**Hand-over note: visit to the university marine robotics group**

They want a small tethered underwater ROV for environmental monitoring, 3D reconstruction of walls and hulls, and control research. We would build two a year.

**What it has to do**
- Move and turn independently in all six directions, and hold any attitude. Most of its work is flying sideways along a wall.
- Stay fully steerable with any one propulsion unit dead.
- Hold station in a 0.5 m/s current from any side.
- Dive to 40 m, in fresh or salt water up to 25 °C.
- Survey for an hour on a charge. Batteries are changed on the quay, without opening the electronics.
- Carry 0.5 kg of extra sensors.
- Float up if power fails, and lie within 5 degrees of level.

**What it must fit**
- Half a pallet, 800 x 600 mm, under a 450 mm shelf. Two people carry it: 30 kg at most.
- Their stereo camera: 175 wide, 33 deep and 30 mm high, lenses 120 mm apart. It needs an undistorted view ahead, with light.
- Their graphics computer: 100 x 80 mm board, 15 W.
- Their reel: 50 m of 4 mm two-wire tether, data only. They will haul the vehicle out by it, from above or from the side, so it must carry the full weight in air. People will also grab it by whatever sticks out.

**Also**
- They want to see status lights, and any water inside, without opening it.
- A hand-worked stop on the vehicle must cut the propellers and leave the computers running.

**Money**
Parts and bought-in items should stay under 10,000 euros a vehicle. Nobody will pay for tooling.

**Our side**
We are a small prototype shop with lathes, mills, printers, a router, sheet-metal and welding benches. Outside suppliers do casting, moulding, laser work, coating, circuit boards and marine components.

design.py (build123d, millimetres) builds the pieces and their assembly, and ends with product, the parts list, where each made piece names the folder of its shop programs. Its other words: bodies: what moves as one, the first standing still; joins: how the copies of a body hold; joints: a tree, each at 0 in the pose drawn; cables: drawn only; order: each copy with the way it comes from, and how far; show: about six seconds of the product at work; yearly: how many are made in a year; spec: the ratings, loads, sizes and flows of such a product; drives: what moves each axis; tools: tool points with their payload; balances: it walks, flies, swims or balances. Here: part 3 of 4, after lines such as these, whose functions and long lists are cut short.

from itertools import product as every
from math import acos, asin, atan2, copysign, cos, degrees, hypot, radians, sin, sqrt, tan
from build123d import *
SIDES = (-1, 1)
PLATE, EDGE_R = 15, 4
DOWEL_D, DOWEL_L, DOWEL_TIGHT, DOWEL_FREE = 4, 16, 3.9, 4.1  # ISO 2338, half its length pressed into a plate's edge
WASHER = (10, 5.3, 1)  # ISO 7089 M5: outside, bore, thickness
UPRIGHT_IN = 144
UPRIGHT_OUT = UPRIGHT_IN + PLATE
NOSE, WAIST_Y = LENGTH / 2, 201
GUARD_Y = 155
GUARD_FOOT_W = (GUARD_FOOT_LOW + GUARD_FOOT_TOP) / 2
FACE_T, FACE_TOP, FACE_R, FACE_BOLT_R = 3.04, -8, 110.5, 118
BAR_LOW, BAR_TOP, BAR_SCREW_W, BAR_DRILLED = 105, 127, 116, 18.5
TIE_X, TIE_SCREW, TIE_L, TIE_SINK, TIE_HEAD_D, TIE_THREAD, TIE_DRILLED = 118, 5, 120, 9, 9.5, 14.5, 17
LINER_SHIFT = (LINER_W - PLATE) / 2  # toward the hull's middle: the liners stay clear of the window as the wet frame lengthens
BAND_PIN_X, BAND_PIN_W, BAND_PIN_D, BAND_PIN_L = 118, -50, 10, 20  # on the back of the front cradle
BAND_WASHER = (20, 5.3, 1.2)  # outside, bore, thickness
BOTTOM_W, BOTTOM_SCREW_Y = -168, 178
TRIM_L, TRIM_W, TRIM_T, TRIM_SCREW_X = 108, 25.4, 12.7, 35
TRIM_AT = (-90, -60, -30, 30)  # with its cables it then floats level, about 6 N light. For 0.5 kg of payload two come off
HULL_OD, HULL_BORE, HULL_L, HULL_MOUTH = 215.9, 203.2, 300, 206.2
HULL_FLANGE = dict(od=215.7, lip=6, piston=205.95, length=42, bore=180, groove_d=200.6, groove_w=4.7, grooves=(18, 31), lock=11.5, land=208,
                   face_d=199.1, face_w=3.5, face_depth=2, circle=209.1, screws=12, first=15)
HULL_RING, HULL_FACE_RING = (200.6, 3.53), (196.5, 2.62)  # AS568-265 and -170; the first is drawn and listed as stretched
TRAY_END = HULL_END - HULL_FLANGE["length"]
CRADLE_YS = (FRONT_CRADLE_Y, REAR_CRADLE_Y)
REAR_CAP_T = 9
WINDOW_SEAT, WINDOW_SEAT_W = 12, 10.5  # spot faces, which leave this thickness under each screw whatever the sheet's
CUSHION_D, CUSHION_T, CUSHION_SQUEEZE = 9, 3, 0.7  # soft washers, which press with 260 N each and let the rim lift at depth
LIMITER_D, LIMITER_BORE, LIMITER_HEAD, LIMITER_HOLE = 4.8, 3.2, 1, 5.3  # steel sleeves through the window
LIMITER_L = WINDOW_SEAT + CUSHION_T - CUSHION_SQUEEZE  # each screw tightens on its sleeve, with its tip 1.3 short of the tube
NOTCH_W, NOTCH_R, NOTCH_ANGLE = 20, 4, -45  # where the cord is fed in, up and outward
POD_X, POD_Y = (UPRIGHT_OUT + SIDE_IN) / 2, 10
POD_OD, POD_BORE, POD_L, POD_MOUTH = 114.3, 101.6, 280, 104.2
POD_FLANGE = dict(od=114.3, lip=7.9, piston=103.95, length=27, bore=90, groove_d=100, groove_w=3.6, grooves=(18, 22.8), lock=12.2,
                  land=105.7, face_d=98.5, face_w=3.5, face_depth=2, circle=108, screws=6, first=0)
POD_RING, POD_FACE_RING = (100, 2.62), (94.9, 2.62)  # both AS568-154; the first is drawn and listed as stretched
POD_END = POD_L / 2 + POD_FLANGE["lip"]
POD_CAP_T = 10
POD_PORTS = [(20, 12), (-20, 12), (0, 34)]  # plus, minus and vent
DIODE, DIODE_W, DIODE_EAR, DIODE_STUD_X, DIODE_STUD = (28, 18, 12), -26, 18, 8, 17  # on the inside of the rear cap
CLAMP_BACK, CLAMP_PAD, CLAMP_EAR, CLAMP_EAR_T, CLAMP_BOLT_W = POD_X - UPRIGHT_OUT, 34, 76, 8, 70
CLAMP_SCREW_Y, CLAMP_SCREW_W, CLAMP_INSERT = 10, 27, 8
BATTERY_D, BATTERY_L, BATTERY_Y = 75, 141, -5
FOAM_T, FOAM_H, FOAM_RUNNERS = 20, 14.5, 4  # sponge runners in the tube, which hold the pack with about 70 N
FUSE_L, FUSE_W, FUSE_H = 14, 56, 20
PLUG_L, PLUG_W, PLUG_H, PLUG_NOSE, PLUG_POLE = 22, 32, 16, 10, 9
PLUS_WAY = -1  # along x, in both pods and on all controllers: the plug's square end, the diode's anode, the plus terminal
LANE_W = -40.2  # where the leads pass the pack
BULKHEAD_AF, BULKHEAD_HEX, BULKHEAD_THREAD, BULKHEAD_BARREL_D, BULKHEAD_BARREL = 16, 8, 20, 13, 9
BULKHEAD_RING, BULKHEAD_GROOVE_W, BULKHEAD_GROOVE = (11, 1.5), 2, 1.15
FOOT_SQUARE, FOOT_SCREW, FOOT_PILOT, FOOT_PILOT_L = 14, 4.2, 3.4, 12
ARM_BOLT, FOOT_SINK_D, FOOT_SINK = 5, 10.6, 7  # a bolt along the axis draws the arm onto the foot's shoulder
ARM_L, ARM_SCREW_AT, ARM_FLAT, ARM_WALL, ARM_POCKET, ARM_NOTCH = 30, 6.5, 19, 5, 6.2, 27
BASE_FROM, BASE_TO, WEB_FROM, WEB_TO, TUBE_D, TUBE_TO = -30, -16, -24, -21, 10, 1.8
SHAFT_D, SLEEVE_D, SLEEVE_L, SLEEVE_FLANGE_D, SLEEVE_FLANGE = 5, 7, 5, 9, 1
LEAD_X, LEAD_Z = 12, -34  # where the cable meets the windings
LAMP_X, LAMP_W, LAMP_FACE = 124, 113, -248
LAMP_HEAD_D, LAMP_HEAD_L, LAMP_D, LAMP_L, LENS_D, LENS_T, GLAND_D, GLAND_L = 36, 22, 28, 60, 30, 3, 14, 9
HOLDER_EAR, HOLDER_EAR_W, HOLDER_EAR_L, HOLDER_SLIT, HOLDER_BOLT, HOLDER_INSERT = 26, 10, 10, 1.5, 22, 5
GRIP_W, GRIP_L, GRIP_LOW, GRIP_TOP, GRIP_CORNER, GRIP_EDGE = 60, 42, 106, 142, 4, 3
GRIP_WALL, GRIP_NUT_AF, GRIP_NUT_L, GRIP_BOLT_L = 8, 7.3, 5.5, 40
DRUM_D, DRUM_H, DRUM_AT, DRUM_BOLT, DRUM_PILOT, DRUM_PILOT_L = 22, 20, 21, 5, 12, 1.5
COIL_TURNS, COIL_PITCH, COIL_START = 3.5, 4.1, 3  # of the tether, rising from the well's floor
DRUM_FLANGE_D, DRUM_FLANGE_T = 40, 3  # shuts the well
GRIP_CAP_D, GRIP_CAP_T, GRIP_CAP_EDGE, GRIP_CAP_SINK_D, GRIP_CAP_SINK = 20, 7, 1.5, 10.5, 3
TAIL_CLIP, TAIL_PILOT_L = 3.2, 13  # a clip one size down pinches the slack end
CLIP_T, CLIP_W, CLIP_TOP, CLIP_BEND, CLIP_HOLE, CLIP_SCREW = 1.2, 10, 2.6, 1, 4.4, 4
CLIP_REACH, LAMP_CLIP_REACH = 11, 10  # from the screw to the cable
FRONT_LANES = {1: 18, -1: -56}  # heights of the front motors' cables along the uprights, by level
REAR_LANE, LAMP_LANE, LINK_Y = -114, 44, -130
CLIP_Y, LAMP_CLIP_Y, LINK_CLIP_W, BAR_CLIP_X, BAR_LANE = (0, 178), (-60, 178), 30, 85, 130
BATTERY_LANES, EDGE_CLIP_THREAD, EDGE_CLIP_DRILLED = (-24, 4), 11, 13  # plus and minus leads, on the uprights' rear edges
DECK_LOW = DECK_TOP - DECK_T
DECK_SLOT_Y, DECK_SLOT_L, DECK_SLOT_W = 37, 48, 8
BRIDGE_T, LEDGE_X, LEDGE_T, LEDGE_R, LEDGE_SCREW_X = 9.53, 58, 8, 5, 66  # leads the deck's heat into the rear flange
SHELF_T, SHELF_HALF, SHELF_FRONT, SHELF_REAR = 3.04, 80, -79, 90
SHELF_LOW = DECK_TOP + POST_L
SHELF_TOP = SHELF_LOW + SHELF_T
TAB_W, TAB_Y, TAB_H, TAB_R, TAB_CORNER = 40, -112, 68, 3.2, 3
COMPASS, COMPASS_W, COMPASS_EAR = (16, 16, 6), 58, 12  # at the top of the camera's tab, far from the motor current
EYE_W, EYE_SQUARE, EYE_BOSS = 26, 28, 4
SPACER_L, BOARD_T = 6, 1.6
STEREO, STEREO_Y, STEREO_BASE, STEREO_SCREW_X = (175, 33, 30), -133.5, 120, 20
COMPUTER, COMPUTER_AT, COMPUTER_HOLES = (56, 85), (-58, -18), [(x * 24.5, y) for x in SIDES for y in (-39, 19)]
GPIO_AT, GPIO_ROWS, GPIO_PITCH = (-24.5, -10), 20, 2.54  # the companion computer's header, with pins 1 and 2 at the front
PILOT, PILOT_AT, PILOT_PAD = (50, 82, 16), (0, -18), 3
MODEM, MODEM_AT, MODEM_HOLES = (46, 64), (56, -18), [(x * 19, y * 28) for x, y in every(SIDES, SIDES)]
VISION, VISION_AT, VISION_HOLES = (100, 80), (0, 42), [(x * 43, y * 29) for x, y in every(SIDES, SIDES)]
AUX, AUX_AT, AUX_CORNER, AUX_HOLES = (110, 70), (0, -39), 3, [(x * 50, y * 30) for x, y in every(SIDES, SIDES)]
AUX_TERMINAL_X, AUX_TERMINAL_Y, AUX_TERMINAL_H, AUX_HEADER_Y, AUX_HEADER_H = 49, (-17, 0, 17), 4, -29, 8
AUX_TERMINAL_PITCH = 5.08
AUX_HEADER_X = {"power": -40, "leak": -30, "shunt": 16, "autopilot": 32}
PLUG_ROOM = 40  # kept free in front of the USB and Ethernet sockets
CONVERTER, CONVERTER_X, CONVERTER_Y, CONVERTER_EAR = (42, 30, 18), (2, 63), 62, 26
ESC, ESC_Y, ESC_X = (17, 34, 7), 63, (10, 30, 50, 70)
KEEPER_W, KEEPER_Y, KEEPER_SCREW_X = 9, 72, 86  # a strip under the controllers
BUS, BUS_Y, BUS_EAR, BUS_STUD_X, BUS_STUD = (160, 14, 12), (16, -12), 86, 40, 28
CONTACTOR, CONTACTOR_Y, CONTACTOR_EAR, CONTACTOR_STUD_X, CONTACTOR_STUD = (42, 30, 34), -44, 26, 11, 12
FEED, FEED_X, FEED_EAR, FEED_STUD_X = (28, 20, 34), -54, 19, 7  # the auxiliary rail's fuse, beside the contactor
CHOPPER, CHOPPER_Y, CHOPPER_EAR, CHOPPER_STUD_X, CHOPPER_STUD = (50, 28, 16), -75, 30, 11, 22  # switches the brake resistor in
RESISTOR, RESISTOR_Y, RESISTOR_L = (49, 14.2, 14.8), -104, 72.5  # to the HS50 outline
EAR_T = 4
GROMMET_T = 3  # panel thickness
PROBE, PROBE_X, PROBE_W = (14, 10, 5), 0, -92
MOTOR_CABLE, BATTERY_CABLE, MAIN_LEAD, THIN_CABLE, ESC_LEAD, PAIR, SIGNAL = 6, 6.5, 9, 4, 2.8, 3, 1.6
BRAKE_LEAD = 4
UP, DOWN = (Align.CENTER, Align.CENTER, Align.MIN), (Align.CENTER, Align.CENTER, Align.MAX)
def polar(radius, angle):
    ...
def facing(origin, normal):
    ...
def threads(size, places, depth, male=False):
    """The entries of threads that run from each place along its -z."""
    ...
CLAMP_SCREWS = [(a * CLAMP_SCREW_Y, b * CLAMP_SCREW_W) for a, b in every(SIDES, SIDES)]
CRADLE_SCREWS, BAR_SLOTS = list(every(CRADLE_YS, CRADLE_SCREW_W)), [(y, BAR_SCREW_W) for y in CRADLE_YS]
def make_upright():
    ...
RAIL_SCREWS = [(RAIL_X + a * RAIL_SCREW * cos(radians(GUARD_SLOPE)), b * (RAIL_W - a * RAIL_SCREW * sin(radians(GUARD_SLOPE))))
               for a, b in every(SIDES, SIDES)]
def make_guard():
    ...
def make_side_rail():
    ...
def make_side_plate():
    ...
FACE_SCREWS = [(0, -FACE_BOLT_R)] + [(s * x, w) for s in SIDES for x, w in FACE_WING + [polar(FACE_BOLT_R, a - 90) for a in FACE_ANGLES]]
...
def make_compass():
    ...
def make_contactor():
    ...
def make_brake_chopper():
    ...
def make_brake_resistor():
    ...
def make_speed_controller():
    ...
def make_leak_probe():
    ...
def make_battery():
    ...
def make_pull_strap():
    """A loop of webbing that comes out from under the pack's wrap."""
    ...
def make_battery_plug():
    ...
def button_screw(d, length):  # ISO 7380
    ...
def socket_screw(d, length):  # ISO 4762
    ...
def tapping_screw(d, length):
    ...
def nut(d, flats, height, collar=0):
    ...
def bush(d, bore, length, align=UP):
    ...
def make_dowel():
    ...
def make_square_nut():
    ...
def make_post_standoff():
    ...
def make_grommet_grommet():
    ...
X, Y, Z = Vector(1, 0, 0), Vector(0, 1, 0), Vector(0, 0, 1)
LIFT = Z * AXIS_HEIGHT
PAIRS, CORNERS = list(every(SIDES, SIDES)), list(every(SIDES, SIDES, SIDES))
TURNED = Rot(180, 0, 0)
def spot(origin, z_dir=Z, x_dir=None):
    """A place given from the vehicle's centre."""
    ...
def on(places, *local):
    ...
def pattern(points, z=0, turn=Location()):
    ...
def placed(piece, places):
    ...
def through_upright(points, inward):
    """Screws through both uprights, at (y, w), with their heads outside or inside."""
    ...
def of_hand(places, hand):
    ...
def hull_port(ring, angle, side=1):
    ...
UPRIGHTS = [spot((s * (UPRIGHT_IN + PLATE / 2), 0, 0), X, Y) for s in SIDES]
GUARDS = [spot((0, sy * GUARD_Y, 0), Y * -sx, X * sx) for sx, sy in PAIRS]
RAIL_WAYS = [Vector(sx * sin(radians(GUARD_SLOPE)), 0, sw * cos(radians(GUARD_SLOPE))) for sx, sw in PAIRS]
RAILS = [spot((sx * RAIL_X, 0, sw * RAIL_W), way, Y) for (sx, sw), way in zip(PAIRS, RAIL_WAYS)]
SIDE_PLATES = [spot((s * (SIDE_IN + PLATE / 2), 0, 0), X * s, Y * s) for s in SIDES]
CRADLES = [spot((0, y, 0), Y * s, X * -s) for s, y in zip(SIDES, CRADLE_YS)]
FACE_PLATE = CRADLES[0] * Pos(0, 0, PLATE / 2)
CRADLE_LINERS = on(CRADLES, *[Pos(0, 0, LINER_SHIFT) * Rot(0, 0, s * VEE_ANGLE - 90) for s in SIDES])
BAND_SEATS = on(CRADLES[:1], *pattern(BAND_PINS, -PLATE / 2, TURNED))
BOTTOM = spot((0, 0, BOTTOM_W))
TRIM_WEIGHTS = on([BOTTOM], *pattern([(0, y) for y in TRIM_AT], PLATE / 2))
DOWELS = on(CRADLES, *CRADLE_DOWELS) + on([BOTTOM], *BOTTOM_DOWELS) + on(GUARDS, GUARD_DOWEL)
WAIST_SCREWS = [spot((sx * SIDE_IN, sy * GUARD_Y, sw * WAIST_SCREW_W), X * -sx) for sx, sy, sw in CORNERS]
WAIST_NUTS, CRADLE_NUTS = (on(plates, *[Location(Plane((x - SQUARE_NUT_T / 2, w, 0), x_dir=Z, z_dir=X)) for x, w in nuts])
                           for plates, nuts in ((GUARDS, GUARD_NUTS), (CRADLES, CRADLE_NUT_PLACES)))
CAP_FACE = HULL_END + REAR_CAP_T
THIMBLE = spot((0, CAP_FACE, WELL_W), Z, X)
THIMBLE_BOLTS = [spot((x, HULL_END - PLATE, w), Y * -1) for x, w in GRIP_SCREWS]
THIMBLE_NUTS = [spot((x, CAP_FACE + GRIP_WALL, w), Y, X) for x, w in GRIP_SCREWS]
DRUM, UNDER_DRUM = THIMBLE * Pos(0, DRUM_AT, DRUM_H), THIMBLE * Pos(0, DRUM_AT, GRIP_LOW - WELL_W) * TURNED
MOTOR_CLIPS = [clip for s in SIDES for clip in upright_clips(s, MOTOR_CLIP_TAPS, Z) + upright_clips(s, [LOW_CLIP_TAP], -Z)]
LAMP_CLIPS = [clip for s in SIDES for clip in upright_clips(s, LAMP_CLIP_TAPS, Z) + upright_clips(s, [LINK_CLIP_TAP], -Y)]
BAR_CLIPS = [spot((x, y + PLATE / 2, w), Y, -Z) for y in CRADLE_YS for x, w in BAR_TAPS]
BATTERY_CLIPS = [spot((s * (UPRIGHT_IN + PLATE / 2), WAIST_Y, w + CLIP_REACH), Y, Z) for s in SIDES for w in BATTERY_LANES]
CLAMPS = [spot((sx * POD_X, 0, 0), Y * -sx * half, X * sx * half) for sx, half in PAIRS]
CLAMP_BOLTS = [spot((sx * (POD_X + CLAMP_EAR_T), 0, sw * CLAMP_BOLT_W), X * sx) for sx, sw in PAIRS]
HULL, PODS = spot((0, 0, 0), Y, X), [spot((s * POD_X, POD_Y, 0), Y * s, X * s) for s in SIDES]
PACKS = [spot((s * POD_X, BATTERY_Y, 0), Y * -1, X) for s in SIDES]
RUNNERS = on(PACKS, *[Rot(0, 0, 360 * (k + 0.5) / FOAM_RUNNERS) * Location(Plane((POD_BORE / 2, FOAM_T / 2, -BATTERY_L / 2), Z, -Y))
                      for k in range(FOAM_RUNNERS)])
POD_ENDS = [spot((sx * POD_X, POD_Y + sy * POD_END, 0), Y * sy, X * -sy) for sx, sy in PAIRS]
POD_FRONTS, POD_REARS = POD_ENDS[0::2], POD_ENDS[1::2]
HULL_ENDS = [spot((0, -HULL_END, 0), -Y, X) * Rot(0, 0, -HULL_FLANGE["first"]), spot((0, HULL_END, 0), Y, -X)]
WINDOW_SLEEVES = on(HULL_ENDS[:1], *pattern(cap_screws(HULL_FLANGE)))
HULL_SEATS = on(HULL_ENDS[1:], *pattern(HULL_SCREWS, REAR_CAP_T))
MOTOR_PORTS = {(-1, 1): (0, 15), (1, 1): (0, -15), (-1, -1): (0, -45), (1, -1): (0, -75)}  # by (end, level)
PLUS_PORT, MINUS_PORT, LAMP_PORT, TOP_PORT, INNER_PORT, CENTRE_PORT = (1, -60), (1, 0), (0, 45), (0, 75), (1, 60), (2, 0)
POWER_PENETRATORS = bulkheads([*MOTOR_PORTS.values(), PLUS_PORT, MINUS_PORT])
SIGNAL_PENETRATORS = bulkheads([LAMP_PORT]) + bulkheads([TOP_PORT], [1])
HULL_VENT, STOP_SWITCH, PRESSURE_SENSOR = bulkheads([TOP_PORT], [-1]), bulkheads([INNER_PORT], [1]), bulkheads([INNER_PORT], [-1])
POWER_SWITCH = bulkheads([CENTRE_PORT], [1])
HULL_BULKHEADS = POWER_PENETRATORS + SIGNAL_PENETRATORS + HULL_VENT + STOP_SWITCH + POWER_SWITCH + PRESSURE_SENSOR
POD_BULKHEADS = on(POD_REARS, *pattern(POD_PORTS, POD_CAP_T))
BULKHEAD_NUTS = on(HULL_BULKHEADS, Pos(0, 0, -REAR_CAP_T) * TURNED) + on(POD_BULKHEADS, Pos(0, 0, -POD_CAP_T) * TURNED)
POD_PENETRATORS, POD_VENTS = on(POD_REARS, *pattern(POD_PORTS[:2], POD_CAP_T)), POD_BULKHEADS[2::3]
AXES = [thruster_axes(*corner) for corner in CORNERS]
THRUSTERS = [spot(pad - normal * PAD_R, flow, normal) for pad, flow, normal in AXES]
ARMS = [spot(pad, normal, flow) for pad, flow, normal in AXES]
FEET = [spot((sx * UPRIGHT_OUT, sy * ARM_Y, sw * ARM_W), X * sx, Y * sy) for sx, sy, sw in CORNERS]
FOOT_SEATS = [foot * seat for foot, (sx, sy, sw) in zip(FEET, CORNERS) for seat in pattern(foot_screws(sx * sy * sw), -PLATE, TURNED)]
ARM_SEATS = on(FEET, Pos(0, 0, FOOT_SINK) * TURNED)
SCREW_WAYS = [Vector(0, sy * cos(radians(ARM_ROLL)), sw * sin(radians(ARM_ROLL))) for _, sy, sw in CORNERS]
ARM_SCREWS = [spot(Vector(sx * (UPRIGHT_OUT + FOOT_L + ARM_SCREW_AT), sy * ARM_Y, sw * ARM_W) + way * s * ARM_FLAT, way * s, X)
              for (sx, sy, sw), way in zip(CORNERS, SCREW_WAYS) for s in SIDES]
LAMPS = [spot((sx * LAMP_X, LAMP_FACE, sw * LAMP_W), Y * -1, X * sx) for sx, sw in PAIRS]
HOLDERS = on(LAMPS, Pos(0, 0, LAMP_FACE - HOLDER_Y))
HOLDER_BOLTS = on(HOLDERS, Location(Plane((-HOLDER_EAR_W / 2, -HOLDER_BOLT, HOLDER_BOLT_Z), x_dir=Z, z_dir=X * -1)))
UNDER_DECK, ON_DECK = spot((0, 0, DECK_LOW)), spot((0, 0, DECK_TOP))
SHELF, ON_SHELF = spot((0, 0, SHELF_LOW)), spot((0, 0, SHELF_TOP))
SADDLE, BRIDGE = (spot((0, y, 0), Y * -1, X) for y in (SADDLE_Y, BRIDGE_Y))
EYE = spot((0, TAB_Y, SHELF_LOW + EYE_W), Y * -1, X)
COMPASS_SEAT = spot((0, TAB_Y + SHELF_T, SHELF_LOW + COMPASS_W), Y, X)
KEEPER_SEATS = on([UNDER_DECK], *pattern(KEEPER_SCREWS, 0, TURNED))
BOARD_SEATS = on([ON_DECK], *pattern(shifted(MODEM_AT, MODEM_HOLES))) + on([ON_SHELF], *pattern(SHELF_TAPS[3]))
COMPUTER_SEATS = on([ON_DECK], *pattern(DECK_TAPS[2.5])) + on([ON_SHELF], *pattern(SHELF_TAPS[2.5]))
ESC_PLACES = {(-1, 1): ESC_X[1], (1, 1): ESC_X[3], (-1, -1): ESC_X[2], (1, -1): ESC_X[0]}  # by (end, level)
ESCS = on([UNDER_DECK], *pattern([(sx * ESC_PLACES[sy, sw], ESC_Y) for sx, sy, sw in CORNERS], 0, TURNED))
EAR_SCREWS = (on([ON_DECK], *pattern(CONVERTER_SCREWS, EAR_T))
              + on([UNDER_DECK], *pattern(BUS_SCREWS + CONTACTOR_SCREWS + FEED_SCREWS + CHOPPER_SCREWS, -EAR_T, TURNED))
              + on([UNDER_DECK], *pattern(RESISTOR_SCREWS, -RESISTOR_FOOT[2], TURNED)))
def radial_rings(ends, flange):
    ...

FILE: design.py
def cords(tubes, length, flange):
    return on(on(tubes, Rot(0, 0, NOTCH_ANGLE)), *[end * Pos(0, 0, lock_z(length, flange)) for end in (TURNED, Location())])


def face_rings(ends, flange, cord):
    return on(ends, Pos(0, 0, cord / 2 - flange["face_depth"]))

# ---------------------------------------------------------------- cables

def cable(d, finish, corners, side=1, bend=3.6):
    """Straight runs between these corners, joined by bends of three diameters' radius or more."""
    points = [Vector(side * x, y, w) + LIFT for x, y, w in corners]
    runs = [b - a for a, b in zip(points, points[1:])]
    ways = [run.normalized() for run in runs]
    halves = [0, *[tan(radians(a.get_angle(b)) / 2) for a, b in zip(ways, ways[1:])], 0]
    room = [0.98 * run.length / max(a + b, 1e-6) for run, a, b in zip(runs, halves, halves[1:])]
    through = [(points[0], ways[0])]
    for k, corner in enumerate(points[1:-1]):
        radius, before, after = min(bend * d, room[k], room[k + 1]), ways[k], ways[k + 1]
        start, end = corner - before * radius * halves[k + 1], corner + after * radius * halves[k + 1]
        middle = corner + (after - before).normalized() * radius * (sqrt(1 + halves[k + 1] ** 2) - 1)
        through += [(start, before), (middle, (before + after).normalized()), (end, after)]
    through.append((points[-1], ways[-1]))
    return {"d": d, "finish": finish, "through": [["frame", [round(v, 2) for v in p], [round(v, 4) for v in way]] for p, way in through]}


def entry(port, loop_y, inside_y):
    """Corners of a run through one of the rear cap's bulkheads, on the +x side."""
    x, w = hull_port(*port)
    return [(x, loop_y, w), (x, inside_y, w)]


ESC_W, ESC_FRONT, ESC_REAR = DECK_LOW - 4, ESC_Y - ESC[1] / 2, ESC_Y + ESC[1] / 2
TERMINAL_W, STUD_W, SWITCHED_W = DECK_LOW - BUS[2] - 2.5, DECK_LOW - BUS_STUD + 3, DECK_LOW - CONTACTOR[2] - CONTACTOR_STUD / 2
AUX_W = SHELF_TOP + SPACER_L + BOARD_T
AUX_PORTS = [(AUX_TERMINAL_X, AUX_AT[1] + y, AUX_W + AUX_TERMINAL_H) for y in AUX_TERMINAL_Y]
SUPPLY_PLUS, SUPPLY_MINUS = ((AUX_TERMINAL_X, AUX_PORTS[0][1] + s * AUX_TERMINAL_PITCH / 2, AUX_PORTS[0][2]) for s in (1, -1))
PLUG_Y, STUD_END = BATTERY_Y - BATTERY_L / 2 - FUSE_L - PLUG_L, CAP_FACE - BULKHEAD_THREAD
GLAND_Y, BATTERY_LANE_Y = LAMP_FACE + LAMP_L + GLAND_L, WAIST_Y + CLIP_T + BATTERY_CABLE / 2
POD_REAR = POD_Y + POD_END
MOTOR_X, LAMP_CABLE_X = (UPRIGHT_IN - CLIP_T - d / 2 for d in (MOTOR_CABLE, THIN_CABLE))  # in their clips
FRONT_BAR_Y, REAR_BAR_Y = (y + PLATE / 2 + CLIP_T + MOTOR_CABLE / 2 for y in CRADLE_YS)
MOTOR_RUNS = {(-1, 1): [(180, -112, 107), (178, -112, 153), (135, -120, 150), (108, FRONT_BAR_Y, BAR_LANE), (46, FRONT_BAR_Y, BAR_LANE),
                        (72, -76, 110), (MOTOR_X, -28, FRONT_LANES[1]), (MOTOR_X, 216, FRONT_LANES[1])],
              (1, 1): [(180, 112, 107), (178, 108, 153), (134, 116, 150), (116, REAR_BAR_Y, BAR_LANE), (56, REAR_BAR_Y, BAR_LANE),
                       (58, 226, 106)],
              (-1, -1): [(178, -95, -106), (MOTOR_X, -80, -92), (MOTOR_X, -35, FRONT_LANES[-1]), (MOTOR_X, 214, FRONT_LANES[-1])],
              (1, -1): [(178, 95, REAR_LANE + 2), (MOTOR_X, 95, REAR_LANE), (MOTOR_X, 222, REAR_LANE)]}
MOTOR_DROPS = {(-1, 1): [(ESC_X[1], 100, ESC_W)], (-1, -1): [(ESC_X[2], 101, ESC_W)], (1, -1): [(ESC_X[0], 101, ESC_W)],  # inside the hull
               (1, 1): [(ESC_X[3], 118, -32.5), (ESC_X[3], 100, -32.5), (ESC_X[3], 88, ESC_W)]}
BLACK, RED, WHITE = "black rubber", "red rubber", "white rubber"


def motor_cable(sx, sy, sw):
    thruster, run, x = THRUSTERS[CORNERS.index((1, sy, sw))], MOTOR_RUNS[sy, sw], ESC_PLACES[sy, sw]
    lead = [tuple((thruster * Pos(r, 0, LEAD_Z)).position - LIFT) for r in (LEAD_X, 51)]
    return cable(MOTOR_CABLE, BLACK, lead + run + entry(MOTOR_PORTS[sy, sw], run[-1][1], 132) + MOTOR_DROPS[sy, sw]
                 + [(x, ESC_REAR, ESC_W)], sx)


def controller_leads(x, side):
    riser, under = ESC_X[0] + 0.15 * (x - ESC_X[0]), DECK_LOW - SIGNAL
    lane = DECK_SLOT_Y + (ESC_X[2] - x) / 12 * (x > riser)
    across = [(x, lane, under)] * (x > riser)
    plus = PLUS_WAY * side  # the controllers are alike, and not mirrored
    return [cable(ESC_LEAD, RED, [(x + 4 * plus, ESC_FRONT, ESC_W), (x + 4 * plus, 42, ESC_W), (x + plus, 28, TERMINAL_W),
                                  (x, BUS_Y[0] + 3.5, TERMINAL_W)], side),
            cable(ESC_LEAD, BLACK, [(x - 4 * plus, ESC_FRONT, ESC_W), (x - 4 * plus, 41, ESC_W), (x - 2 * plus, 27, -39),
                                    (x - plus, 4, -39), (x, BUS_Y[1] + 3.5, TERMINAL_W)], side),
            cable(SIGNAL, WHITE, [(x, ESC_FRONT, under), *across, (riser, lane, under), (riser, lane, -6),
                                  (riser, PILOT_AT[1] + PILOT[1] / 2, -6)], side)]


def from_plug(pole):
    """From the plug at the pack's front, back under the pack."""
    x, turn = POD_X + pole * PLUG_POLE, PLUG_Y + LANE_W / 2
    return [(x, PLUG_Y, 0), (x, turn, 0), (x, turn, LANE_W), (x, 102, LANE_W)]


def pod_to_hull(pod_port, lane, port, inside_y):
    """Out of a pod, through a clip on the upright's rear edge, and into the hull."""
    x, w = POD_X + pod_port[0], pod_port[1]
    return [(x, POD_REAR - 41, w), (x, BATTERY_LANE_Y, w), (UPRIGHT_OUT + 8, BATTERY_LANE_Y, lane), (UPRIGHT_IN - 24, BATTERY_LANE_Y, lane),
            *entry(port, BATTERY_LANE_Y, inside_y)]


def to_header(name):
    """Down into a plug on the auxiliary board."""
    x, y = AUX_HEADER_X[name], AUX_AT[1] + AUX_HEADER_Y
    return [(x, y, AUX_W + AUX_HEADER_H + 12), (x, y, AUX_W + AUX_HEADER_H)]


def side_cables(side):
    stud, diode_y = -CONTACTOR_STUD_X * side + 3.3, POD_REAR - DIODE_STUD
    pole = PLUS_WAY * side  # the packs, plugs and diodes are alike, and not mirrored
    diode_in, diode_out = POD_X + pole * DIODE_STUD_X, POD_X - pole * DIODE_STUD_X
    plus = [(diode_out, diode_y, DIODE_W), (diode_out, POD_REAR - 41, DIODE_W),
            *pod_to_hull(POD_PORTS[0], BATTERY_LANES[0], PLUS_PORT, 122)]
    minus = from_plug(-pole) + pod_to_hull(POD_PORTS[1], BATTERY_LANES[1], MINUS_PORT, 134)
    return [cable(BATTERY_CABLE, RED, [*from_plug(pole), (diode_in, 126, DIODE_W), (diode_in, diode_y, DIODE_W)], side),
            cable(BATTERY_CABLE, RED, [*plus, (25, 78, SWITCHED_W), (20, 10, SWITCHED_W), (stud, CONTACTOR_Y + 6.5, SWITCHED_W)],
                  side, 3.1),
            cable(BATTERY_CABLE, BLACK, [*minus, (33, 102, -58), (28, 22, -58), (BUS_STUD_X - 1, BUS_Y[1] + 4, STUD_W)], side, 3.1),
            cable(THIN_CABLE, BLACK, [(LAMP_X - 2.5, GLAND_Y, LAMP_W), (LAMP_X - 2.5, -163, LAMP_W), (108, -163, 78), (110, -122, 62),
                                      (LAMP_CABLE_X, -88, LAMP_LANE), (LAMP_CABLE_X, 204, LAMP_LANE), *entry(LAMP_PORT, 204, 130),
                                      (66, 95, 45), (70, *AUX_PORTS[2][1:]), AUX_PORTS[2]], side),
            cable(THIN_CABLE, BLACK, [(LAMP_X + 2.5, GLAND_Y, LAMP_W), (LAMP_X + 2.5, -163, LAMP_W), (131, -163, 85),
                                      (LAMP_CABLE_X, LINK_Y, 55), (LAMP_CABLE_X, LINK_Y, -75), (LAMP_X, -160, -LAMP_W),
                                      (LAMP_X, GLAND_Y, -LAMP_W)], side)]


INNER_LEAD = entry(INNER_PORT, STUD_END, 130)
FAIRLEAD_AT, TAIL_Y = (COIL_R, CAP_FACE + FAIRLEAD_MOUTH, WELL_W + COIL_START), CAP_FACE + GRIP_L + CLIP_T + TAIL_CLIP / 2
COIL_CORNERS = round(4 * COIL_TURNS)
COIL = [(x, CAP_FACE + DRUM_AT + y, WELL_W + COIL_START + (TAIL_Z - COIL_START) * k / (COIL_CORNERS - 1))
        for k in range(COIL_CORNERS) for x, y in [polar(COIL_R * sqrt(2), -45 - 90 * k)]]
TETHER = cable(THIN_CABLE, "yellow rubber",
               [(100, 320, 50), (86, 278, 152), FAIRLEAD_AT, *COIL, (-COIL_R, TAIL_Y, WELL_W + TAIL_Z), (-COIL_R, TAIL_Y, 92),
                *entry(TOP_PORT, TAIL_Y, 132), (70, 104, 55), (88, 95, 30), (92, 60, 8), (94, MODEM_AT[1], -2), (78, MODEM_AT[1], -2)],
               bend=3.2)
CHOPPER_W, RESISTOR_W = DECK_LOW - CHOPPER_STUD, DECK_LOW - RESISTOR[2] / 2
PI_SOCKETS, JETSON_SOCKETS = COMPUTER_AT[1] + COMPUTER[1] / 2, VISION_AT[1] + VISION[1] / 2
PI_TURN, JETSON_TURN = PI_SOCKETS + PLUG_ROOM + 3.6 * PAIR, JETSON_SOCKETS + PLUG_ROOM + 3.6 * THIN_CABLE
PI_POWER = (COMPUTER_AT[0] + GPIO_AT[0] - GPIO_PITCH / 2, COMPUTER_AT[1] + GPIO_AT[1] - (GPIO_ROWS / 2 - 2) * GPIO_PITCH)
MODEM_SOCKET = MODEM_AT[1] - MODEM[1] / 2
MODEM_TURN = MODEM_SOCKET - PLUG_ROOM - 3.6 * PAIR
TRAY_CABLES = [
    # contactor to plus block
    cable(MAIN_LEAD, RED,
          [(CONTACTOR_STUD_X + 7, CONTACTOR_Y, SWITCHED_W), (64, -34, SWITCHED_W), (BUS_STUD_X + 2, BUS_Y[0] - 3.5, STUD_W)]),
    # contactor's battery stud to the feed fuse
    cable(BATTERY_CABLE, RED, [(-CONTACTOR_STUD_X - 7, CONTACTOR_Y, SWITCHED_W), (FEED_X + FEED_STUD_X + 4, CONTACTOR_Y, SWITCHED_W)]),
    # motor rail to the brake chopper, and on to its resistor
    cable(BRAKE_LEAD, RED, [(CONTACTOR_STUD_X, CONTACTOR_Y - 7, SWITCHED_W), (CHOPPER_STUD_X, CHOPPER_Y, SWITCHED_W),
                            (CHOPPER_STUD_X, CHOPPER_Y, CHOPPER_W)]),
    cable(BRAKE_LEAD, BLACK, [(BUS_STUD_X - 2, BUS_Y[1] - 3.5, STUD_W), (30, -30, -42), (30, CHOPPER_Y, CHOPPER_W + 2.5),
                              (CHOPPER_STUD_X + 3.5, CHOPPER_Y, CHOPPER_W + 2.5)], -1),
    *[cable(ESC_LEAD, finish, [(CHOPPER[0] / 2, CHOPPER_Y - 9, RESISTOR_W), (50, CHOPPER_Y - 9, RESISTOR_W), (50, RESISTOR_Y, RESISTOR_W),
                               (RESISTOR_L / 2, RESISTOR_Y, RESISTOR_W)], side) for side, finish in zip(SIDES, (BLACK, RED))],
    # board's supply: plus to the terminal's rear pole, minus to its front one
    cable(ESC_LEAD, RED, [(FEED_STUD_X + 4 - FEED_X, CONTACTOR_Y, SWITCHED_W), (73, -43, -58), (90, -42, -30), (90, -42, 26),
                          (74, *SUPPLY_PLUS[1:]), SUPPLY_PLUS], -1),
    cable(ESC_LEAD, BLACK, [(BUS_STUD_X + 4, BUS_Y[1], STUD_W), (70, -27, -44), (90, -37, -30), (90, -37, 34), (79, *SUPPLY_MINUS[1:]),
                            SUPPLY_MINUS], -1),
    # contactor's coil
    cable(PAIR, BLACK,
          [(CONTACTOR[0] / 2, CONTACTOR_Y, -42), (70, -42, -44), (90, -42, -30), (90, -42, 26), (74, *AUX_PORTS[0][1:]), AUX_PORTS[0]]),
    # stop switch
    cable(PAIR, BLACK, [*INNER_LEAD, (60, 105, 36), (76, 85, AUX_PORTS[1][2]), (76, *AUX_PORTS[1][1:]), AUX_PORTS[1]]),
    # power switch
    cable(PAIR, BLACK, [*entry(CENTRE_PORT, STUD_END, 128), (-58, 98, 33), (-58, 20, 50), (-40, -50, 56), *to_header("power")]),
    # to both converters
    cable(PAIR, RED, [AUX_PORTS[1], (86, *AUX_PORTS[1][1:]), (88, -12, 14), (90, 96, -9), (10, 96, -9), (10, 77, -9)], -1),
    cable(PAIR, RED, [(23, 54, -3), (42, 54, -3)]),
    # 12 V to the vision computer
    cable(PAIR, RED, [(46, 77, -3), (46, 98, -3), (40, 112, 18), (30, 112, 40), (30, JETSON_SOCKETS, 40)]),
    # 12 V to the modem
    cable(PAIR, RED, [(46.5, 47, -1), (46.5, 14, -1)]),
    # 5 V to the companion computer: plus on pin 4 of its header, minus on pin 6
    cable(PAIR, RED, [(-5, 47, 0), (-5, 36, 2), (-26, 14, 22), (-82.5, 2, 20), (*PI_POWER, 16), (*PI_POWER, 1.1)]),
    # 5 V to the autopilot
    cable(PAIR, RED, [(2, 47, -1), (2, 23, -1)]),
    # Ethernet to the modem
    cable(PAIR, "blue rubber", [(-40, PI_SOCKETS, 1), (-40, PI_TURN, 1), (-22, PI_TURN, 13), (-22, MODEM_TURN, 13), (61, MODEM_TURN, 13),
                                (61, MODEM_TURN + 11, 1), (61, MODEM_SOCKET, 1)]),
    # USB between the computers, from the vision computer's device port
    cable(PAIR, BLACK, [(-41, JETSON_SOCKETS, 37), (-41, 122, 37), (-58, 112, -3), (-58, PI_SOCKETS, -3)]),
    # USB to the autopilot
    cable(PAIR, BLACK, [(-58, PI_SOCKETS, 5), (-58, PI_TURN, 5), (-42, PI_TURN, 19), (-30, 46, 17), (-18, 36, -1), (-18, 23, -1)]),
    # low-light camera
    cable(PAIR, BLACK, [(0, TAB_Y - EYE_BOSS, SHELF_LOW + EYE_W), (0, -92, SHELF_LOW + EYE_W), (-48, -94, 26), (-56, -70, 16),
                        (-60, PI_TURN, 16), (-76, PI_TURN, 5), (-76, PI_SOCKETS, 5)]),
    # stereo camera
    cable(THIN_CABLE, BLACK, [(29, STEREO_Y + STEREO[1] / 2, 5), (29, -66, 5), (29, -44, 12), (12, JETSON_TURN, 14), (12, JETSON_TURN, 44),
                              (12, JETSON_SOCKETS, 44)]),
    # pressure sensor
    cable(SIGNAL, WHITE, [*INNER_LEAD, (3, 98, 20), (12, -3, 16), (12, -3, 1)], -1),
    # compass
    cable(SIGNAL, WHITE, [(0, TAB_Y + SHELF_T + COMPASS[2], SHELF_LOW + COMPASS_W), (0, -86, SHELF_LOW + COMPASS_W), (25, -86, 50),
                          (25, -86, 18), (-12, -43, 17), (-12, -43, 1)]),
    # current shunt
    cable(SIGNAL, WHITE, [(77, BUS_Y[1] - BUS[1] / 2, DECK_LOW - 6), (77, -34, DECK_LOW - 6), (90, -34, DECK_LOW - 6), (90, -34, 30),
                          (58, -48, 56), *to_header("shunt")]),
    # voltage, current, leak and dimming signals
    cable(2.4, WHITE, [(12, -43, 1), (12, -43, 17), (32, -88, 20), (32, -88, 56), *to_header("autopilot")]),
    # leak probe
    cable(SIGNAL, WHITE, [(PROBE_X, TRAY_END - BRIDGE_T - PROBE[2], PROBE_W), (PROBE_X, 78, PROBE_W), (-62, 0, -68), (-90, -28, -38),
                          (-93, -46, -26), (-93, -46, 26), (-62, -78, 56), *to_header("leak")])]

if __name__ == "__main__":
    m5x30, m3x10, m3x16, m4x20 = button_screw(5, 30), button_screw(3, 10), socket_screw(3, 16), button_screw(4, 20)
    m5_nut, m4_nut, m3_nut, m10_nut = make_square_nut(), nut(4, 7, 3.2, 5), nut(3, 5.5, 2.4, 4), nut(10, 16, 5)
    m3x12, m4x12, m3x8 = button_screw(3, 12), button_screw(4, 12), button_screw(3, 8)
    penetrator, vent, bulkhead_ring = make_power_penetrator(), make_relief_valve(), o_ring(*BULKHEAD_RING)
    converter, switch, m5x25 = make_converter(), make_bulkhead_switch(), button_screw(5, 25)
    m5x35, m5_washer, washer_t = button_screw(5, 35), bush(*WASHER), WASHER[2]
    assembly = Compound(children=[
        *placed(make_upright(), UPRIGHTS),  # Upright
        *placed(make_guard(), GUARDS),  # Guard
        *placed(make_side_rail(), RAILS),  # Side rail
        *placed(make_side_plate(), SIDE_PLATES),  # Side plate
        CRADLES[0] * make_cradle(),  # Cradle-1
        CRADLES[1] * make_rear_cradle(),  # Rear cradle-1
        FACE_PLATE * make_face_plate(),  # Face plate-1
        CRADLES[0] * make_front_bar(),  # Front bar-1
        CRADLES[1] * make_rear_bar(),  # Rear bar-1
        BOTTOM * make_bottom_plate(),  # Bottom plate-1
        *placed(make_trim_weight(), TRIM_WEIGHTS),  # Trim weight
        *placed(make_cradle_liner(), CRADLE_LINERS),  # Cradle liner
        *placed(make_bar_liner(), on(CRADLES, Pos(0, 0, LINER_SHIFT) * Rot(0, 0, 90))),  # Bar liner
        CRADLES[0] * Pos(0, 0, -(PLATE + BAND_PIN_L) / 2) * make_hull_band(),  # Hull band-1
        *placed(bush(BAND_PIN_D, BAND_WASHER[1], BAND_PIN_L), BAND_SEATS),  # Band spacer
        *placed(bush(*BAND_WASHER), on(BAND_SEATS, Pos(0, 0, BAND_PIN_L))),  # Band washer
        *placed(m5x35, on(BAND_SEATS, Pos(0, 0, BAND_PIN_L + BAND_WASHER[2]))),  # Band screw
        *placed(make_dowel(), on(DOWELS, Pos(0, 0, -DOWEL_L / 2))),  # Dowel
        *placed(m5x30, through_upright(CRADLE_SCREWS, True)),  # Cradle screw
        *placed(m5_nut, CRADLE_NUTS),  # Cradle nut
        *placed(m5x30, through_upright([(s * BOTTOM_SCREW_Y, BOTTOM_W) for s in SIDES], True)),  # Bottom screw
        *placed(m5x30, through_upright(BAR_SLOTS, True)),  # Bar screw
        *placed(socket_screw(TIE_SCREW, TIE_L), on(CRADLES, *[facing((s * TIE_X, BAR_TOP - TIE_SINK, 0), Y) for s in SIDES])),  # Tie screw
        *placed(m5x25, through_upright([(sy * GUARD_Y, sw * GUARD_FOOT_W) for sy, sw in PAIRS], False)),  # Guard screw
        *placed(m5x35, WAIST_SCREWS),  # Waist screw
        *placed(m5_nut, WAIST_NUTS),  # Waist nut
        *placed(m5x30, [spot((sx * x, sy * (GUARD_Y + PLATE / 2), w), Y * sy) for sy, sx in PAIRS for x, w in RAIL_SCREWS]),  # Rail screw
        *placed(m3x12, on([FACE_PLATE], *pattern(FACE_SCREWS, FACE_T))),  # Face screw
        *placed(m5x25, on(TRIM_WEIGHTS, *pattern([(s * TRIM_SCREW_X, 0) for s in SIDES], TRIM_T))),  # Trim screw
        *placed(m5_washer, HULL_SEATS),  # Hull washer
        *placed(m5x25, on(HULL_SEATS, Pos(0, 0, washer_t))),  # Hull screw
        THIMBLE * make_tether_thimble(),  # Tether thimble-1
        *placed(socket_screw(4, GRIP_BOLT_L), THIMBLE_BOLTS),  # Thimble bolt
        *placed(m4_nut, THIMBLE_NUTS),  # Thimble nut
        DRUM * make_drum_flange(),  # Drum flange-1
        DRUM * Pos(0, 0, DRUM_FLANGE_T) * make_tether_cap(),  # Tether cap-1
        DRUM * Pos(0, 0, DRUM_FLANGE_T + GRIP_CAP_T - GRIP_CAP_SINK) * button_screw(DRUM_BOLT, 55),  # Tether bolt-1
        UNDER_DRUM * m5_washer,  # Tether washer-1
        UNDER_DRUM * Pos(0, 0, washer_t) * nut(DRUM_BOLT, 8, 4.7, 6.2),  # Tether nut-1
        THIMBLE * TAIL_SEAT * cable_clip(TAIL_CLIP, LAMP_CLIP_REACH),  # Tether clip-1
        THIMBLE * TAIL_SCREW * Pos(0, 0, CLIP_TOP) * tapping_screw(FOOT_SCREW, 13),  # Tether clip screw-1
        *placed(cable_clip(MOTOR_CABLE, CLIP_REACH), on(MOTOR_CLIPS + BAR_CLIPS, Pos(-CLIP_REACH, 0))),  # Motor clip
        *placed(cable_clip(THIN_CABLE, LAMP_CLIP_REACH), on(LAMP_CLIPS, Pos(-LAMP_CLIP_REACH, 0))),  # Lamp clip
        *placed(cable_clip(BATTERY_CABLE, CLIP_REACH), on(BATTERY_CLIPS, Pos(-CLIP_REACH, 0))),  # Battery clip
        *placed(m4x12, on(MOTOR_CLIPS + LAMP_CLIPS + BAR_CLIPS + BATTERY_CLIPS, Pos(0, 0, CLIP_TOP))),  # Clip screw

        HULL * make_main_tube(),  # Main tube-1
        *placed(locking_cord(HULL_FLANGE), cords([HULL], HULL_L, HULL_FLANGE)),  # Main locking cord
        *placed(make_main_flange(), HULL_ENDS),  # Main flange
        HULL_ENDS[0] * make_window(),  # Window-1
        HULL_ENDS[1] * make_rear_cap(),  # Rear cap-1
        *placed(o_ring(*HULL_RING), radial_rings(HULL_ENDS, HULL_FLANGE)),  # Main O-ring
        *placed(o_ring(*HULL_FACE_RING), face_rings(HULL_ENDS, HULL_FLANGE, HULL_FACE_RING[1])),  # Main face O-ring
        *placed(bush(CUSHION_D, LIMITER_D, CUSHION_T), on(WINDOW_SLEEVES, Pos(0, 0, WINDOW_SEAT))),  # Window cushion
        *placed(make_window_sleeve(), WINDOW_SLEEVES),  # Window sleeve
        *placed(socket_screw(3, 20), on(WINDOW_SLEEVES, Pos(0, 0, LIMITER_L + LIMITER_HEAD))),  # Window screw
        *placed(socket_screw(3, 14), on(HULL_ENDS[1:], *pattern(cap_screws(HULL_FLANGE), REAR_CAP_T))),  # Rear cap screw
        *placed(penetrator, POWER_PENETRATORS),  # Power penetrator
        *placed(make_signal_penetrator(), SIGNAL_PENETRATORS),  # Signal penetrator
        *placed(vent, HULL_VENT),  # Main vent
        *placed(switch, STOP_SWITCH),  # Stop switch
        *placed(switch, POWER_SWITCH),  # Power switch
        *placed(make_pressure_sensor(), PRESSURE_SENSOR),  # Pressure sensor
        *placed(bulkhead_ring, on(HULL_BULKHEADS + POD_BULKHEADS, Pos(0, 0, BULKHEAD_GROOVE / 2))),  # Bulkhead O-ring
        *placed(m10_nut, BULKHEAD_NUTS),  # Bulkhead nut

        *placed(make_battery_tube(), PODS),  # Battery tube
        *placed(locking_cord(POD_FLANGE), cords(PODS, POD_L, POD_FLANGE)),  # Battery locking cord
        *placed(make_battery_flange(), POD_ENDS),  # Battery flange
        *placed(make_battery_front_cap(), POD_FRONTS),  # Battery front cap
        *placed(make_battery_rear_cap(), POD_REARS),  # Battery rear cap
        *placed(o_ring(*POD_RING), radial_rings(POD_ENDS, POD_FLANGE)),  # Battery O-ring

        *placed(o_ring(*POD_FACE_RING), face_rings(POD_ENDS, POD_FLANGE, POD_FACE_RING[1])),  # Battery face O-ring
        *placed(m3x16, on(POD_ENDS, *pattern(cap_screws(POD_FLANGE), POD_CAP_T))),  # Battery cap screw
        *placed(penetrator, POD_PENETRATORS),  # Battery penetrator
        *placed(vent, POD_VENTS),  # Battery vent
        *placed(make_ideal_diode(), on(POD_REARS, Pos(0, DIODE_W) * TURNED)),  # Ideal diode
        *placed(m3x8, on(POD_REARS, *pattern(DIODE_SCREWS, -EAR_T, TURNED))),  # Diode screw
        *placed(make_battery(), PACKS),  # Battery
        *placed(make_pull_strap(), on(PACKS, Pos(0, 0, BATTERY_L / 2))),  # Pull strap
        *placed(make_battery_plug(), on(PACKS, Pos(0, 0, BATTERY_L / 2 + FUSE_L))),  # Battery plug
        *placed(make_battery_runner(), RUNNERS),  # Battery runner
        *placed(make_battery_clamp(), CLAMPS),  # Battery clamp
        *placed(make_clamp_liner(), CLAMPS),  # Clamp liner
        *placed(bush(5, 4, CLAMP_INSERT, DOWN), on(CLAMPS, *[facing((CLAMP_BACK, w, y), X) for y, w in CLAMP_SCREWS])),  # Clamp insert
        *placed(m4x20, on(CLAMPS, *[facing((CLAMP_BACK + PLATE, w, y), X) for y, w in CLAMP_SCREWS])),  # Clamp screw
        *placed(socket_screw(4, 25), CLAMP_BOLTS),  # Clamp bolt
        *placed(m4_nut, on(CLAMP_BOLTS, Pos(0, 0, -2 * CLAMP_EAR_T) * TURNED)),  # Clamp nut

        *placed(make_right_foot(), of_hand(FEET, 1)),  # Right foot
        *placed(make_left_foot(), of_hand(FEET, -1)),  # Left foot
        *placed(tapping_screw(FOOT_SCREW, 25), FOOT_SEATS),  # Foot screw
        *placed(make_thruster_arm(), ARMS),  # Thruster arm
        *placed(m5_washer, ARM_SEATS),  # Arm washer
        *placed(socket_screw(ARM_BOLT, 35), on(ARM_SEATS, Pos(0, 0, washer_t))),  # Arm bolt
        *placed(m5_nut, on(ARMS, Location(ARM_NUT_SEAT))),  # Arm nut
        *placed(tapping_screw(FOOT_SCREW, 16), ARM_SCREWS),  # Arm screw
        *placed(socket_screw(3, 10), on(ARMS, *pattern(PAD_SCREWS, ARM_WALL))),  # Pad screw
        *placed(make_thruster_duct(), THRUSTERS),  # Thruster duct
        *placed(make_duct_screw(), on(THRUSTERS, *SHOE_SCREWS)),  # Duct screw
        *placed(make_thruster_base(), THRUSTERS),  # Thruster base
        *placed(make_nose_cone(), THRUSTERS),  # Nose cone
        *placed(make_nose_screw(), on(THRUSTERS, *NOSE_SCREWS)),  # Nose screw
        *placed(make_stator(), THRUSTERS),  # Stator
        *placed(make_sleeve_bearing(), on(THRUSTERS, Pos(0, 0, WEB_FROM) * TURNED, Pos(0, 0, TUBE_TO))),  # Sleeve bearing
        *placed(make_rotor(), THRUSTERS),  # Rotor
        *placed(make_shaft_collar(), on(THRUSTERS, Pos(0, 0, WEB_FROM - SLEEVE_FLANGE - 0.1))),  # Shaft collar
        *placed(make_right_propeller(), of_hand(THRUSTERS, 1)),  # Right propeller
        *placed(make_left_propeller(), of_hand(THRUSTERS, -1)),  # Left propeller

        *placed(make_lamp(), LAMPS),  # Lamp
        *placed(make_lamp_lens(), on(LAMPS, Pos(0, 0, -LENS_T))),  # Lamp lens
        *placed(make_lamp_gland(), on(LAMPS, Pos(0, 0, -LAMP_L))),  # Lamp gland
        *placed(make_lamp_holder(), HOLDERS),  # Lamp holder
        *placed(bush(4, 3, HOLDER_INSERT, DOWN), on(HOLDERS, *HOLDER_TAPS)),  # Holder insert
        *placed(button_screw(3, 20), on(on(HOLDERS, *HOLDER_TAPS), Pos(0, 0, PLATE))),  # Holder screw
        *placed(m3x16, HOLDER_BOLTS),  # Holder bolt
        *placed(m3_nut, on(HOLDER_BOLTS, Pos(0, 0, -HOLDER_EAR_W) * TURNED)),  # Holder nut

        UNDER_DECK * make_deck(),  # Deck-1
        SADDLE * make_saddle(),  # Saddle-1
        BRIDGE * make_heat_bridge(),  # Heat bridge-1
        *placed(m3x12, on([ON_DECK], *pattern(SADDLE_SCREWS + BRIDGE_SCREWS))),  # Deck screw
        *placed(m3x16, on([BRIDGE], *pattern(BRIDGE_BOLTS, BRIDGE_T / 2))),  # Bridge screw
        *placed(make_post_standoff(), on([ON_DECK], *pattern(POSTS))),  # Post
        SHELF * make_shelf(),  # Shelf-1
        *placed(m3x8, on([ON_SHELF], *pattern(POSTS))),  # Shelf screw
        ON_DECK * Pos(0, STEREO_Y) * make_stereo_camera(),  # Stereo camera-1
        *placed(m3x10, on([UNDER_DECK], *pattern(STEREO_SCREWS, 0, TURNED))),  # Stereo screw
        EYE * Pos(0, 0, (GROMMET_T - SHELF_T) / 2) * make_grommet_grommet(),  # Grommet-1
        EYE * make_low_light_camera(),  # Low-light camera-1
        *placed(socket_screw(2, 8), on([EYE], *pattern([(x, z - EYE_W) for x, z in EYE_SCREWS], EYE_BOSS + BOARD_T))),  # Camera screw
        COMPASS_SEAT * make_compass(),  # Compass-1
        *placed(m3x8, on([COMPASS_SEAT], *pattern([(x, 0) for x, _ in COMPASS_SCREWS], EAR_T))),  # Compass screw
        ON_DECK * Pos(PILOT_AT) * make_damping_pad(),  # Damping pad-1
        ON_DECK * Pos(*PILOT_AT, PILOT_PAD) * make_autopilot(),  # Autopilot-1
        ON_DECK * Pos(*COMPUTER_AT, SPACER_L) * make_companion_computer(),  # Companion computer-1
        *placed(bush(5, 2.7, SPACER_L), COMPUTER_SEATS),  # Computer spacer
        *placed(button_screw(2.5, 12), on(COMPUTER_SEATS, Pos(0, 0, SPACER_L + BOARD_T))),  # Computer screw
        ON_DECK * Pos(*MODEM_AT, SPACER_L) * make_tether_modem(),  # Tether modem-1
        ON_SHELF * Pos(*VISION_AT, SPACER_L) * make_vision_computer(),  # Vision computer-1
        ON_SHELF * Pos(*AUX_AT, SPACER_L) * make_auxiliary_board(),  # Auxiliary board-1
        *placed(bush(6, 3.2, SPACER_L), BOARD_SEATS),  # Board spacer
        *placed(m3x12, on(BOARD_SEATS, Pos(0, 0, SPACER_L + BOARD_T))),  # Board screw
        ON_DECK * Pos(CONVERTER_X[0], CONVERTER_Y) * converter,  # Logic converter-1
        ON_DECK * Pos(CONVERTER_X[1], CONVERTER_Y) * converter,  # Vision converter-1
        UNDER_DECK * Pos(0, BUS_Y[0]) * TURNED * make_fuse_block(),  # Plus block-1
        UNDER_DECK * Pos(0, BUS_Y[1]) * TURNED * make_bus_block(),  # Minus block-1
        UNDER_DECK * Pos(0, CONTACTOR_Y) * TURNED * make_contactor(),  # Contactor-1
        UNDER_DECK * Pos(FEED_X, CONTACTOR_Y) * TURNED * make_feed_fuse(),  # Feed fuse-1
        UNDER_DECK * Pos(0, CHOPPER_Y) * TURNED * make_brake_chopper(),  # Brake chopper-1
        UNDER_DECK * Pos(0, RESISTOR_Y) * TURNED * make_brake_resistor(),  # Brake resistor-1
        *placed(m3x8, EAR_SCREWS),  # Ear screw
        *placed(make_speed_controller(), ESCS),  # Speed controller
        *placed(bush(6, 3.2, ESC[2]), KEEPER_SEATS),  # Keeper spacer
        UNDER_DECK * Pos(0, KEEPER_Y, -ESC[2]) * TURNED * make_controller_keeper(),  # Controller keeper-1
        *placed(button_screw(3, 14), on(KEEPER_SEATS, Pos(0, 0, ESC[2] + SHELF_T))),  # Keeper screw
        BRIDGE * Pos(PROBE_X, PROBE_W, BRIDGE_T / 2) * make_leak_probe(),  # Leak probe-1
    ])


# ---------------------------------------------------------------- product

def some(name, count, batch=0):
    """The names of one batch of so many copies."""
    return [f"{name}-{batch * count + k + 1}" for k in range(count)]


def handed(name, k):
    """The right or left copy at corner k."""
    hands = [sx * sy * sw for sx, sy, sw in CORNERS]
    return f"{'Right' if hands[k] > 0 else 'Left'} {name}-{hands[:k + 1].count(hands[k])}"


def put(copies, way=None, travel=40):
    step = {"put": [copies] if isinstance(copies, str) else copies}
    return step if way is None else {**step, "from": [round(v, 5) for v in way], "travel": travel}


def group(name, *steps):
    return {"group": name, "steps": list(steps)}


def made(name, material, finish):
    return {name: {"folder": name.lower().replace(" ", "_"), "material": material, "finish": finish}}


def bought(names, what, finish, material=None, grams=None, **more):
    entry_ = {"bought": what, "finish": finish, **({"material": material} if material else {}), **({"grams": grams} if grams else {}),
              **more}
    return {name: entry_ for name in names.split(", ")}


def rotor_body(k):
    return [f"Rotor-{k + 1}", f"Shaft collar-{k + 1}", handed("propeller", k)]


def thruster_steps(k):
    (sx, sy, _), (_, _, normal), n = CORNERS[k], AXES[k], k + 1
    unit = [f"Thruster duct-{n}", f"Thruster base-{n}", f"Nose cone-{n}", f"Stator-{n}", *some("Sleeve bearing", 2, k),
            *some("Duct screw", 4, k), *some("Nose screw", 2, k), *rotor_body(k)]
    screws = [put(screw_, SCREW_WAYS[k] * s, 20) for screw_, s in zip(some("Arm screw", 2, k), SIDES)]
    return [group(f"arm {n}", put(f"Thruster arm-{n}"), put(f"Arm nut-{n}", X * sx, 25)),
            group(f"thruster {n}", put(unit), put(f"@arm {n}", normal), put(some("Pad screw", 4, k), normal),
                  put(handed("foot", k), X * -sx), put(f"Arm washer-{n}", X * -sx, 15), put(f"Arm bolt-{n}", X * -sx, 45), *screws),
            put(f"@thruster {n}", Y * sy, 150), put(some("Foot screw", 4, k), X * -sx, 65)]


def lamp_steps(k):
    sx, n = PAIRS[k][0], k + 1
    return [group(f"lamp {n}", put(f"Lamp holder-{n}"), put(some("Holder insert", 2, k), X * sx, 10),
                  put([f"Lamp-{n}", f"Lamp lens-{n}", f"Lamp gland-{n}"], -Y, 60),
                  put(f"Holder bolt-{n}", X * -sx, 25), put(f"Holder nut-{n}", X * sx, 10)),
            put(f"@lamp {n}", -Y, 90), put(some("Holder screw", 2, k), X * sx, 30)]


def stretched(rings):
    return {"put": rings, "in_place": "opened"}


def locked(cords_):
    return {"put": cords_, "in_place": "threaded"}


def clip_steps(k):
    motor, lamp = (len(clips) // 2 for clips in (MOTOR_CLIPS, LAMP_CLIPS))
    screws = some("Clip screw", motor, k) + [f"Clip screw-{2 * motor + k * lamp + i + 1}" for i in range(lamp)]
    return [put(some("Motor clip", motor, k) + some("Lamp clip", lamp, k), X * -SIDES[k], 15), put(screws, X * -SIDES[k], 20),
            put(some("Battery clip", 2, k), Y, 15), put(some("Clip screw", 2, len(MOTOR_CLIPS + LAMP_CLIPS + BAR_CLIPS) // 2 + k), Y, 20)]


def bar_group(k, name):
    clips = some("Motor clip", 2, len(MOTOR_CLIPS) // 2 + k)
    screws = some("Clip screw", 2, len(MOTOR_CLIPS + LAMP_CLIPS) // 2 + k)
    return group(name.lower(), put(f"{name}-1"), put(f"Bar liner-{k + 1}", -Z, 20), put(clips, Y, 15), put(screws, Y, 20))


def clamp_group(k):
    way = X * PAIRS[k][0] * PAIRS[k][1]
    return group(f"clamp {k + 1}", put(f"Battery clamp-{k + 1}"), put(some("Clamp insert", 4, k), way, 12),
                 put(f"Clamp liner-{k + 1}", -way, 70))


def closing(end, way, cap):
    return [put(f"Battery face O-ring-{end + 1}", way, 10), put(cap, way, 120),
            put(some("Battery cap screw", POD_FLANGE["screws"], end), way, 25)]


def pack_steps(k):
    """A pack goes into the finished vehicle through its pod's front flange, as at every change."""
    n = k + 1
    return [put([f"Battery-{n}", f"Pull strap-{n}"], -Y, 340), put(f"Battery plug-{n}", -Y, 70),
            *closing(2 * k, -Y, f"Battery front cap-{n}")]


def pod_steps(k):
    out, n, first = X * SIDES[k], k + 1, len(HULL_BULKHEADS) + len(POD_PORTS) * k
    seals, nuts = ([f"Bulkhead {part}-{first + i + 1}" for i in range(len(POD_PORTS))] for part in ("O-ring", "nut"))
    front, rear = ([put(f"Battery flange-{e + 1}"), stretched(some("Battery O-ring", 2, e))] for e in (2 * k, 2 * k + 1))
    return [group(f"pod cap {n}", put(f"Battery rear cap-{n}"), put(seals, Y, 10),
                  put([*some("Battery penetrator", 2, k), f"Battery vent-{n}"], Y, 30), put(nuts, -Y, 20), put(f"Ideal diode-{n}", -Y, 25),
                  put(some("Diode screw", 2, k), -Y, 25)),
            group(f"pod front {n}", *front), group(f"pod rear {n}", *rear, *closing(2 * k + 1, Y, f"@pod cap {n}")),
            group(f"pod {n}", put(f"Battery tube-{n}"), put(some("Battery runner", FOAM_RUNNERS, k), Y, 240), put(f"@pod rear {n}", Y),
                  put(f"@pod front {n}", -Y), locked(some("Battery locking cord", 2, k))),
            clamp_group(2 * k), clamp_group(2 * k + 1),
            put(f"@clamp {2 * k + 1}", out, 80), put(some("Clamp screw", 4, 2 * k), -out, 30), put(f"@pod {n}", out, 130),
            put(f"@clamp {2 * k + 2}", out, 80), put(some("Clamp bolt", 2, k), out, 35), put(some("Clamp nut", 2, k), -out, 15)]


def side_steps(k):
    """A side plate with its two guards and two rails goes on as one."""
    out, n, pair = X * SIDES[k], k + 1, (2 * k, 2 * k + 1)
    guards = [group(f"guard {g + 1}", put(f"Guard-{g + 1}"), put(some("Waist nut", 2, g), Y * -SIDES[k], 20), put(GUARD_PINS[g], -out, 15))
              for g in pair]
    return [*guards,
            group(f"side {n}", put(f"Side plate-{n}"), *[put(f"@guard {g + 1}", out, 150) for g in pair],
                  put(some("Waist screw", 4, k), -out, 40),
                  *[put(f"Side rail-{g + 1}", RAIL_WAYS[g], 60) for g in pair], put(some("Rail screw", 4, k), -Y),
                  put(some("Rail screw", 4, k + 2), Y)),
            put(f"@side {n}", out, 150), put(some("Guard screw", 4, k), -out, 30), put(some("Clamp screw", 4, 2 * k + 1), out, 30)]


def pinned(pins):
    """Dowels into a plate's left edge, then into its right one."""
    return [put(pins[:len(pins) // 2], -X, 15), put(pins[len(pins) // 2:], X, 15)]


def cradle_group(k, cradle, *more):
    pins = some("Dowel", 2, k)[::-SIDES[k]]
    return group(f"cradle {k + 1}", put(cradle), *pinned(pins), put(some("Cradle nut", 4, k), Y * -SIDES[k], 20),
                 put(some("Cradle liner", 2, k), Z, 130), *more)


def spin(force=(0, 0, 0), torque=(0, 0, 0), turns=3):
    """The mixer: each propeller turns with its share of a force or torque on the vehicle."""
    shares = [sx * sy * sw * (flow.dot(Vector(force)) + (place.position - LIFT).cross(flow).dot(Vector(torque)))
              for (sx, sy, sw), (_, flow, _), place in zip(CORNERS, AXES, THRUSTERS)]
    return [360 * turns * (1 if share > 0 else -1) for share in shares]


def dive(*legs):
    angles, steps = [0] * len(CORNERS), []
    for leg in legs:
        angles = [a + b for a, b in zip(angles, leg)]
        steps.append({"move": dict(zip(PROPELLERS, angles)), "seconds": 1, "steady": True})
    return steps


PROPELLERS = [f"propeller {k + 1}" for k in range(len(CORNERS))]
POLYAMIDE = ("PA6", "white plastic")
ANODISED = ("aluminium 6061-T6", "black anodised")
ALLOY, STEEL, MATT, BEIGE = "aluminium 5052-H32", "stainless steel", "black plastic", "#d8cdbb plastic"
PRINTED = ("PETG", MATT)
THRUSTER = "T200 underwater thruster, flooded brushless motor 16 V 390 W"
LAMP = "Lumen subsea LED lamp 15 V 15 W"
BULKHEAD = dict(material="aluminium", threads=threads(10, [Location()], BULKHEAD_THREAD, male=True))

BOTTOM_PINS, GUARD_PINS = some("Dowel", 4, 1), some("Dowel", 4, 2)
CABLE_ENTRIES = len(POWER_PENETRATORS + SIGNAL_PENETRATORS)
HULL_SEALS, HULL_NUTS = (some(f"Bulkhead {part}", len(HULL_BULKHEADS)) for part in ("O-ring", "nut"))
PACK = "lithium-ion battery pack 4S 14.8 V 15.6 Ah, 120 A peak, with protection circuit, thermistor, 125 A fuse and pull loop"

ORDER = [
    group("bottom", put("Bottom plate-1"), *pinned(BOTTOM_PINS), put(some("Trim weight", len(TRIM_AT)), Z),
          put(some("Trim screw", 2 * len(TRIM_AT)), Z)),
    cradle_group(0, "Cradle-1", put("Face plate-1", -Y), put(some("Face screw", len(FACE_SCREWS)), -Y, 20),
                 *[put(some(name, 2), Y, 45) for name in ("Band spacer", "Band washer", "Band screw")]),
    cradle_group(1, "Rear cradle-1"),
    put("Upright-1"), put("@bottom", X), put(some("Bottom screw", 2), -X), put("@cradle 1", X), put("@cradle 2", X),
    put(some("Cradle screw", 4), -X),
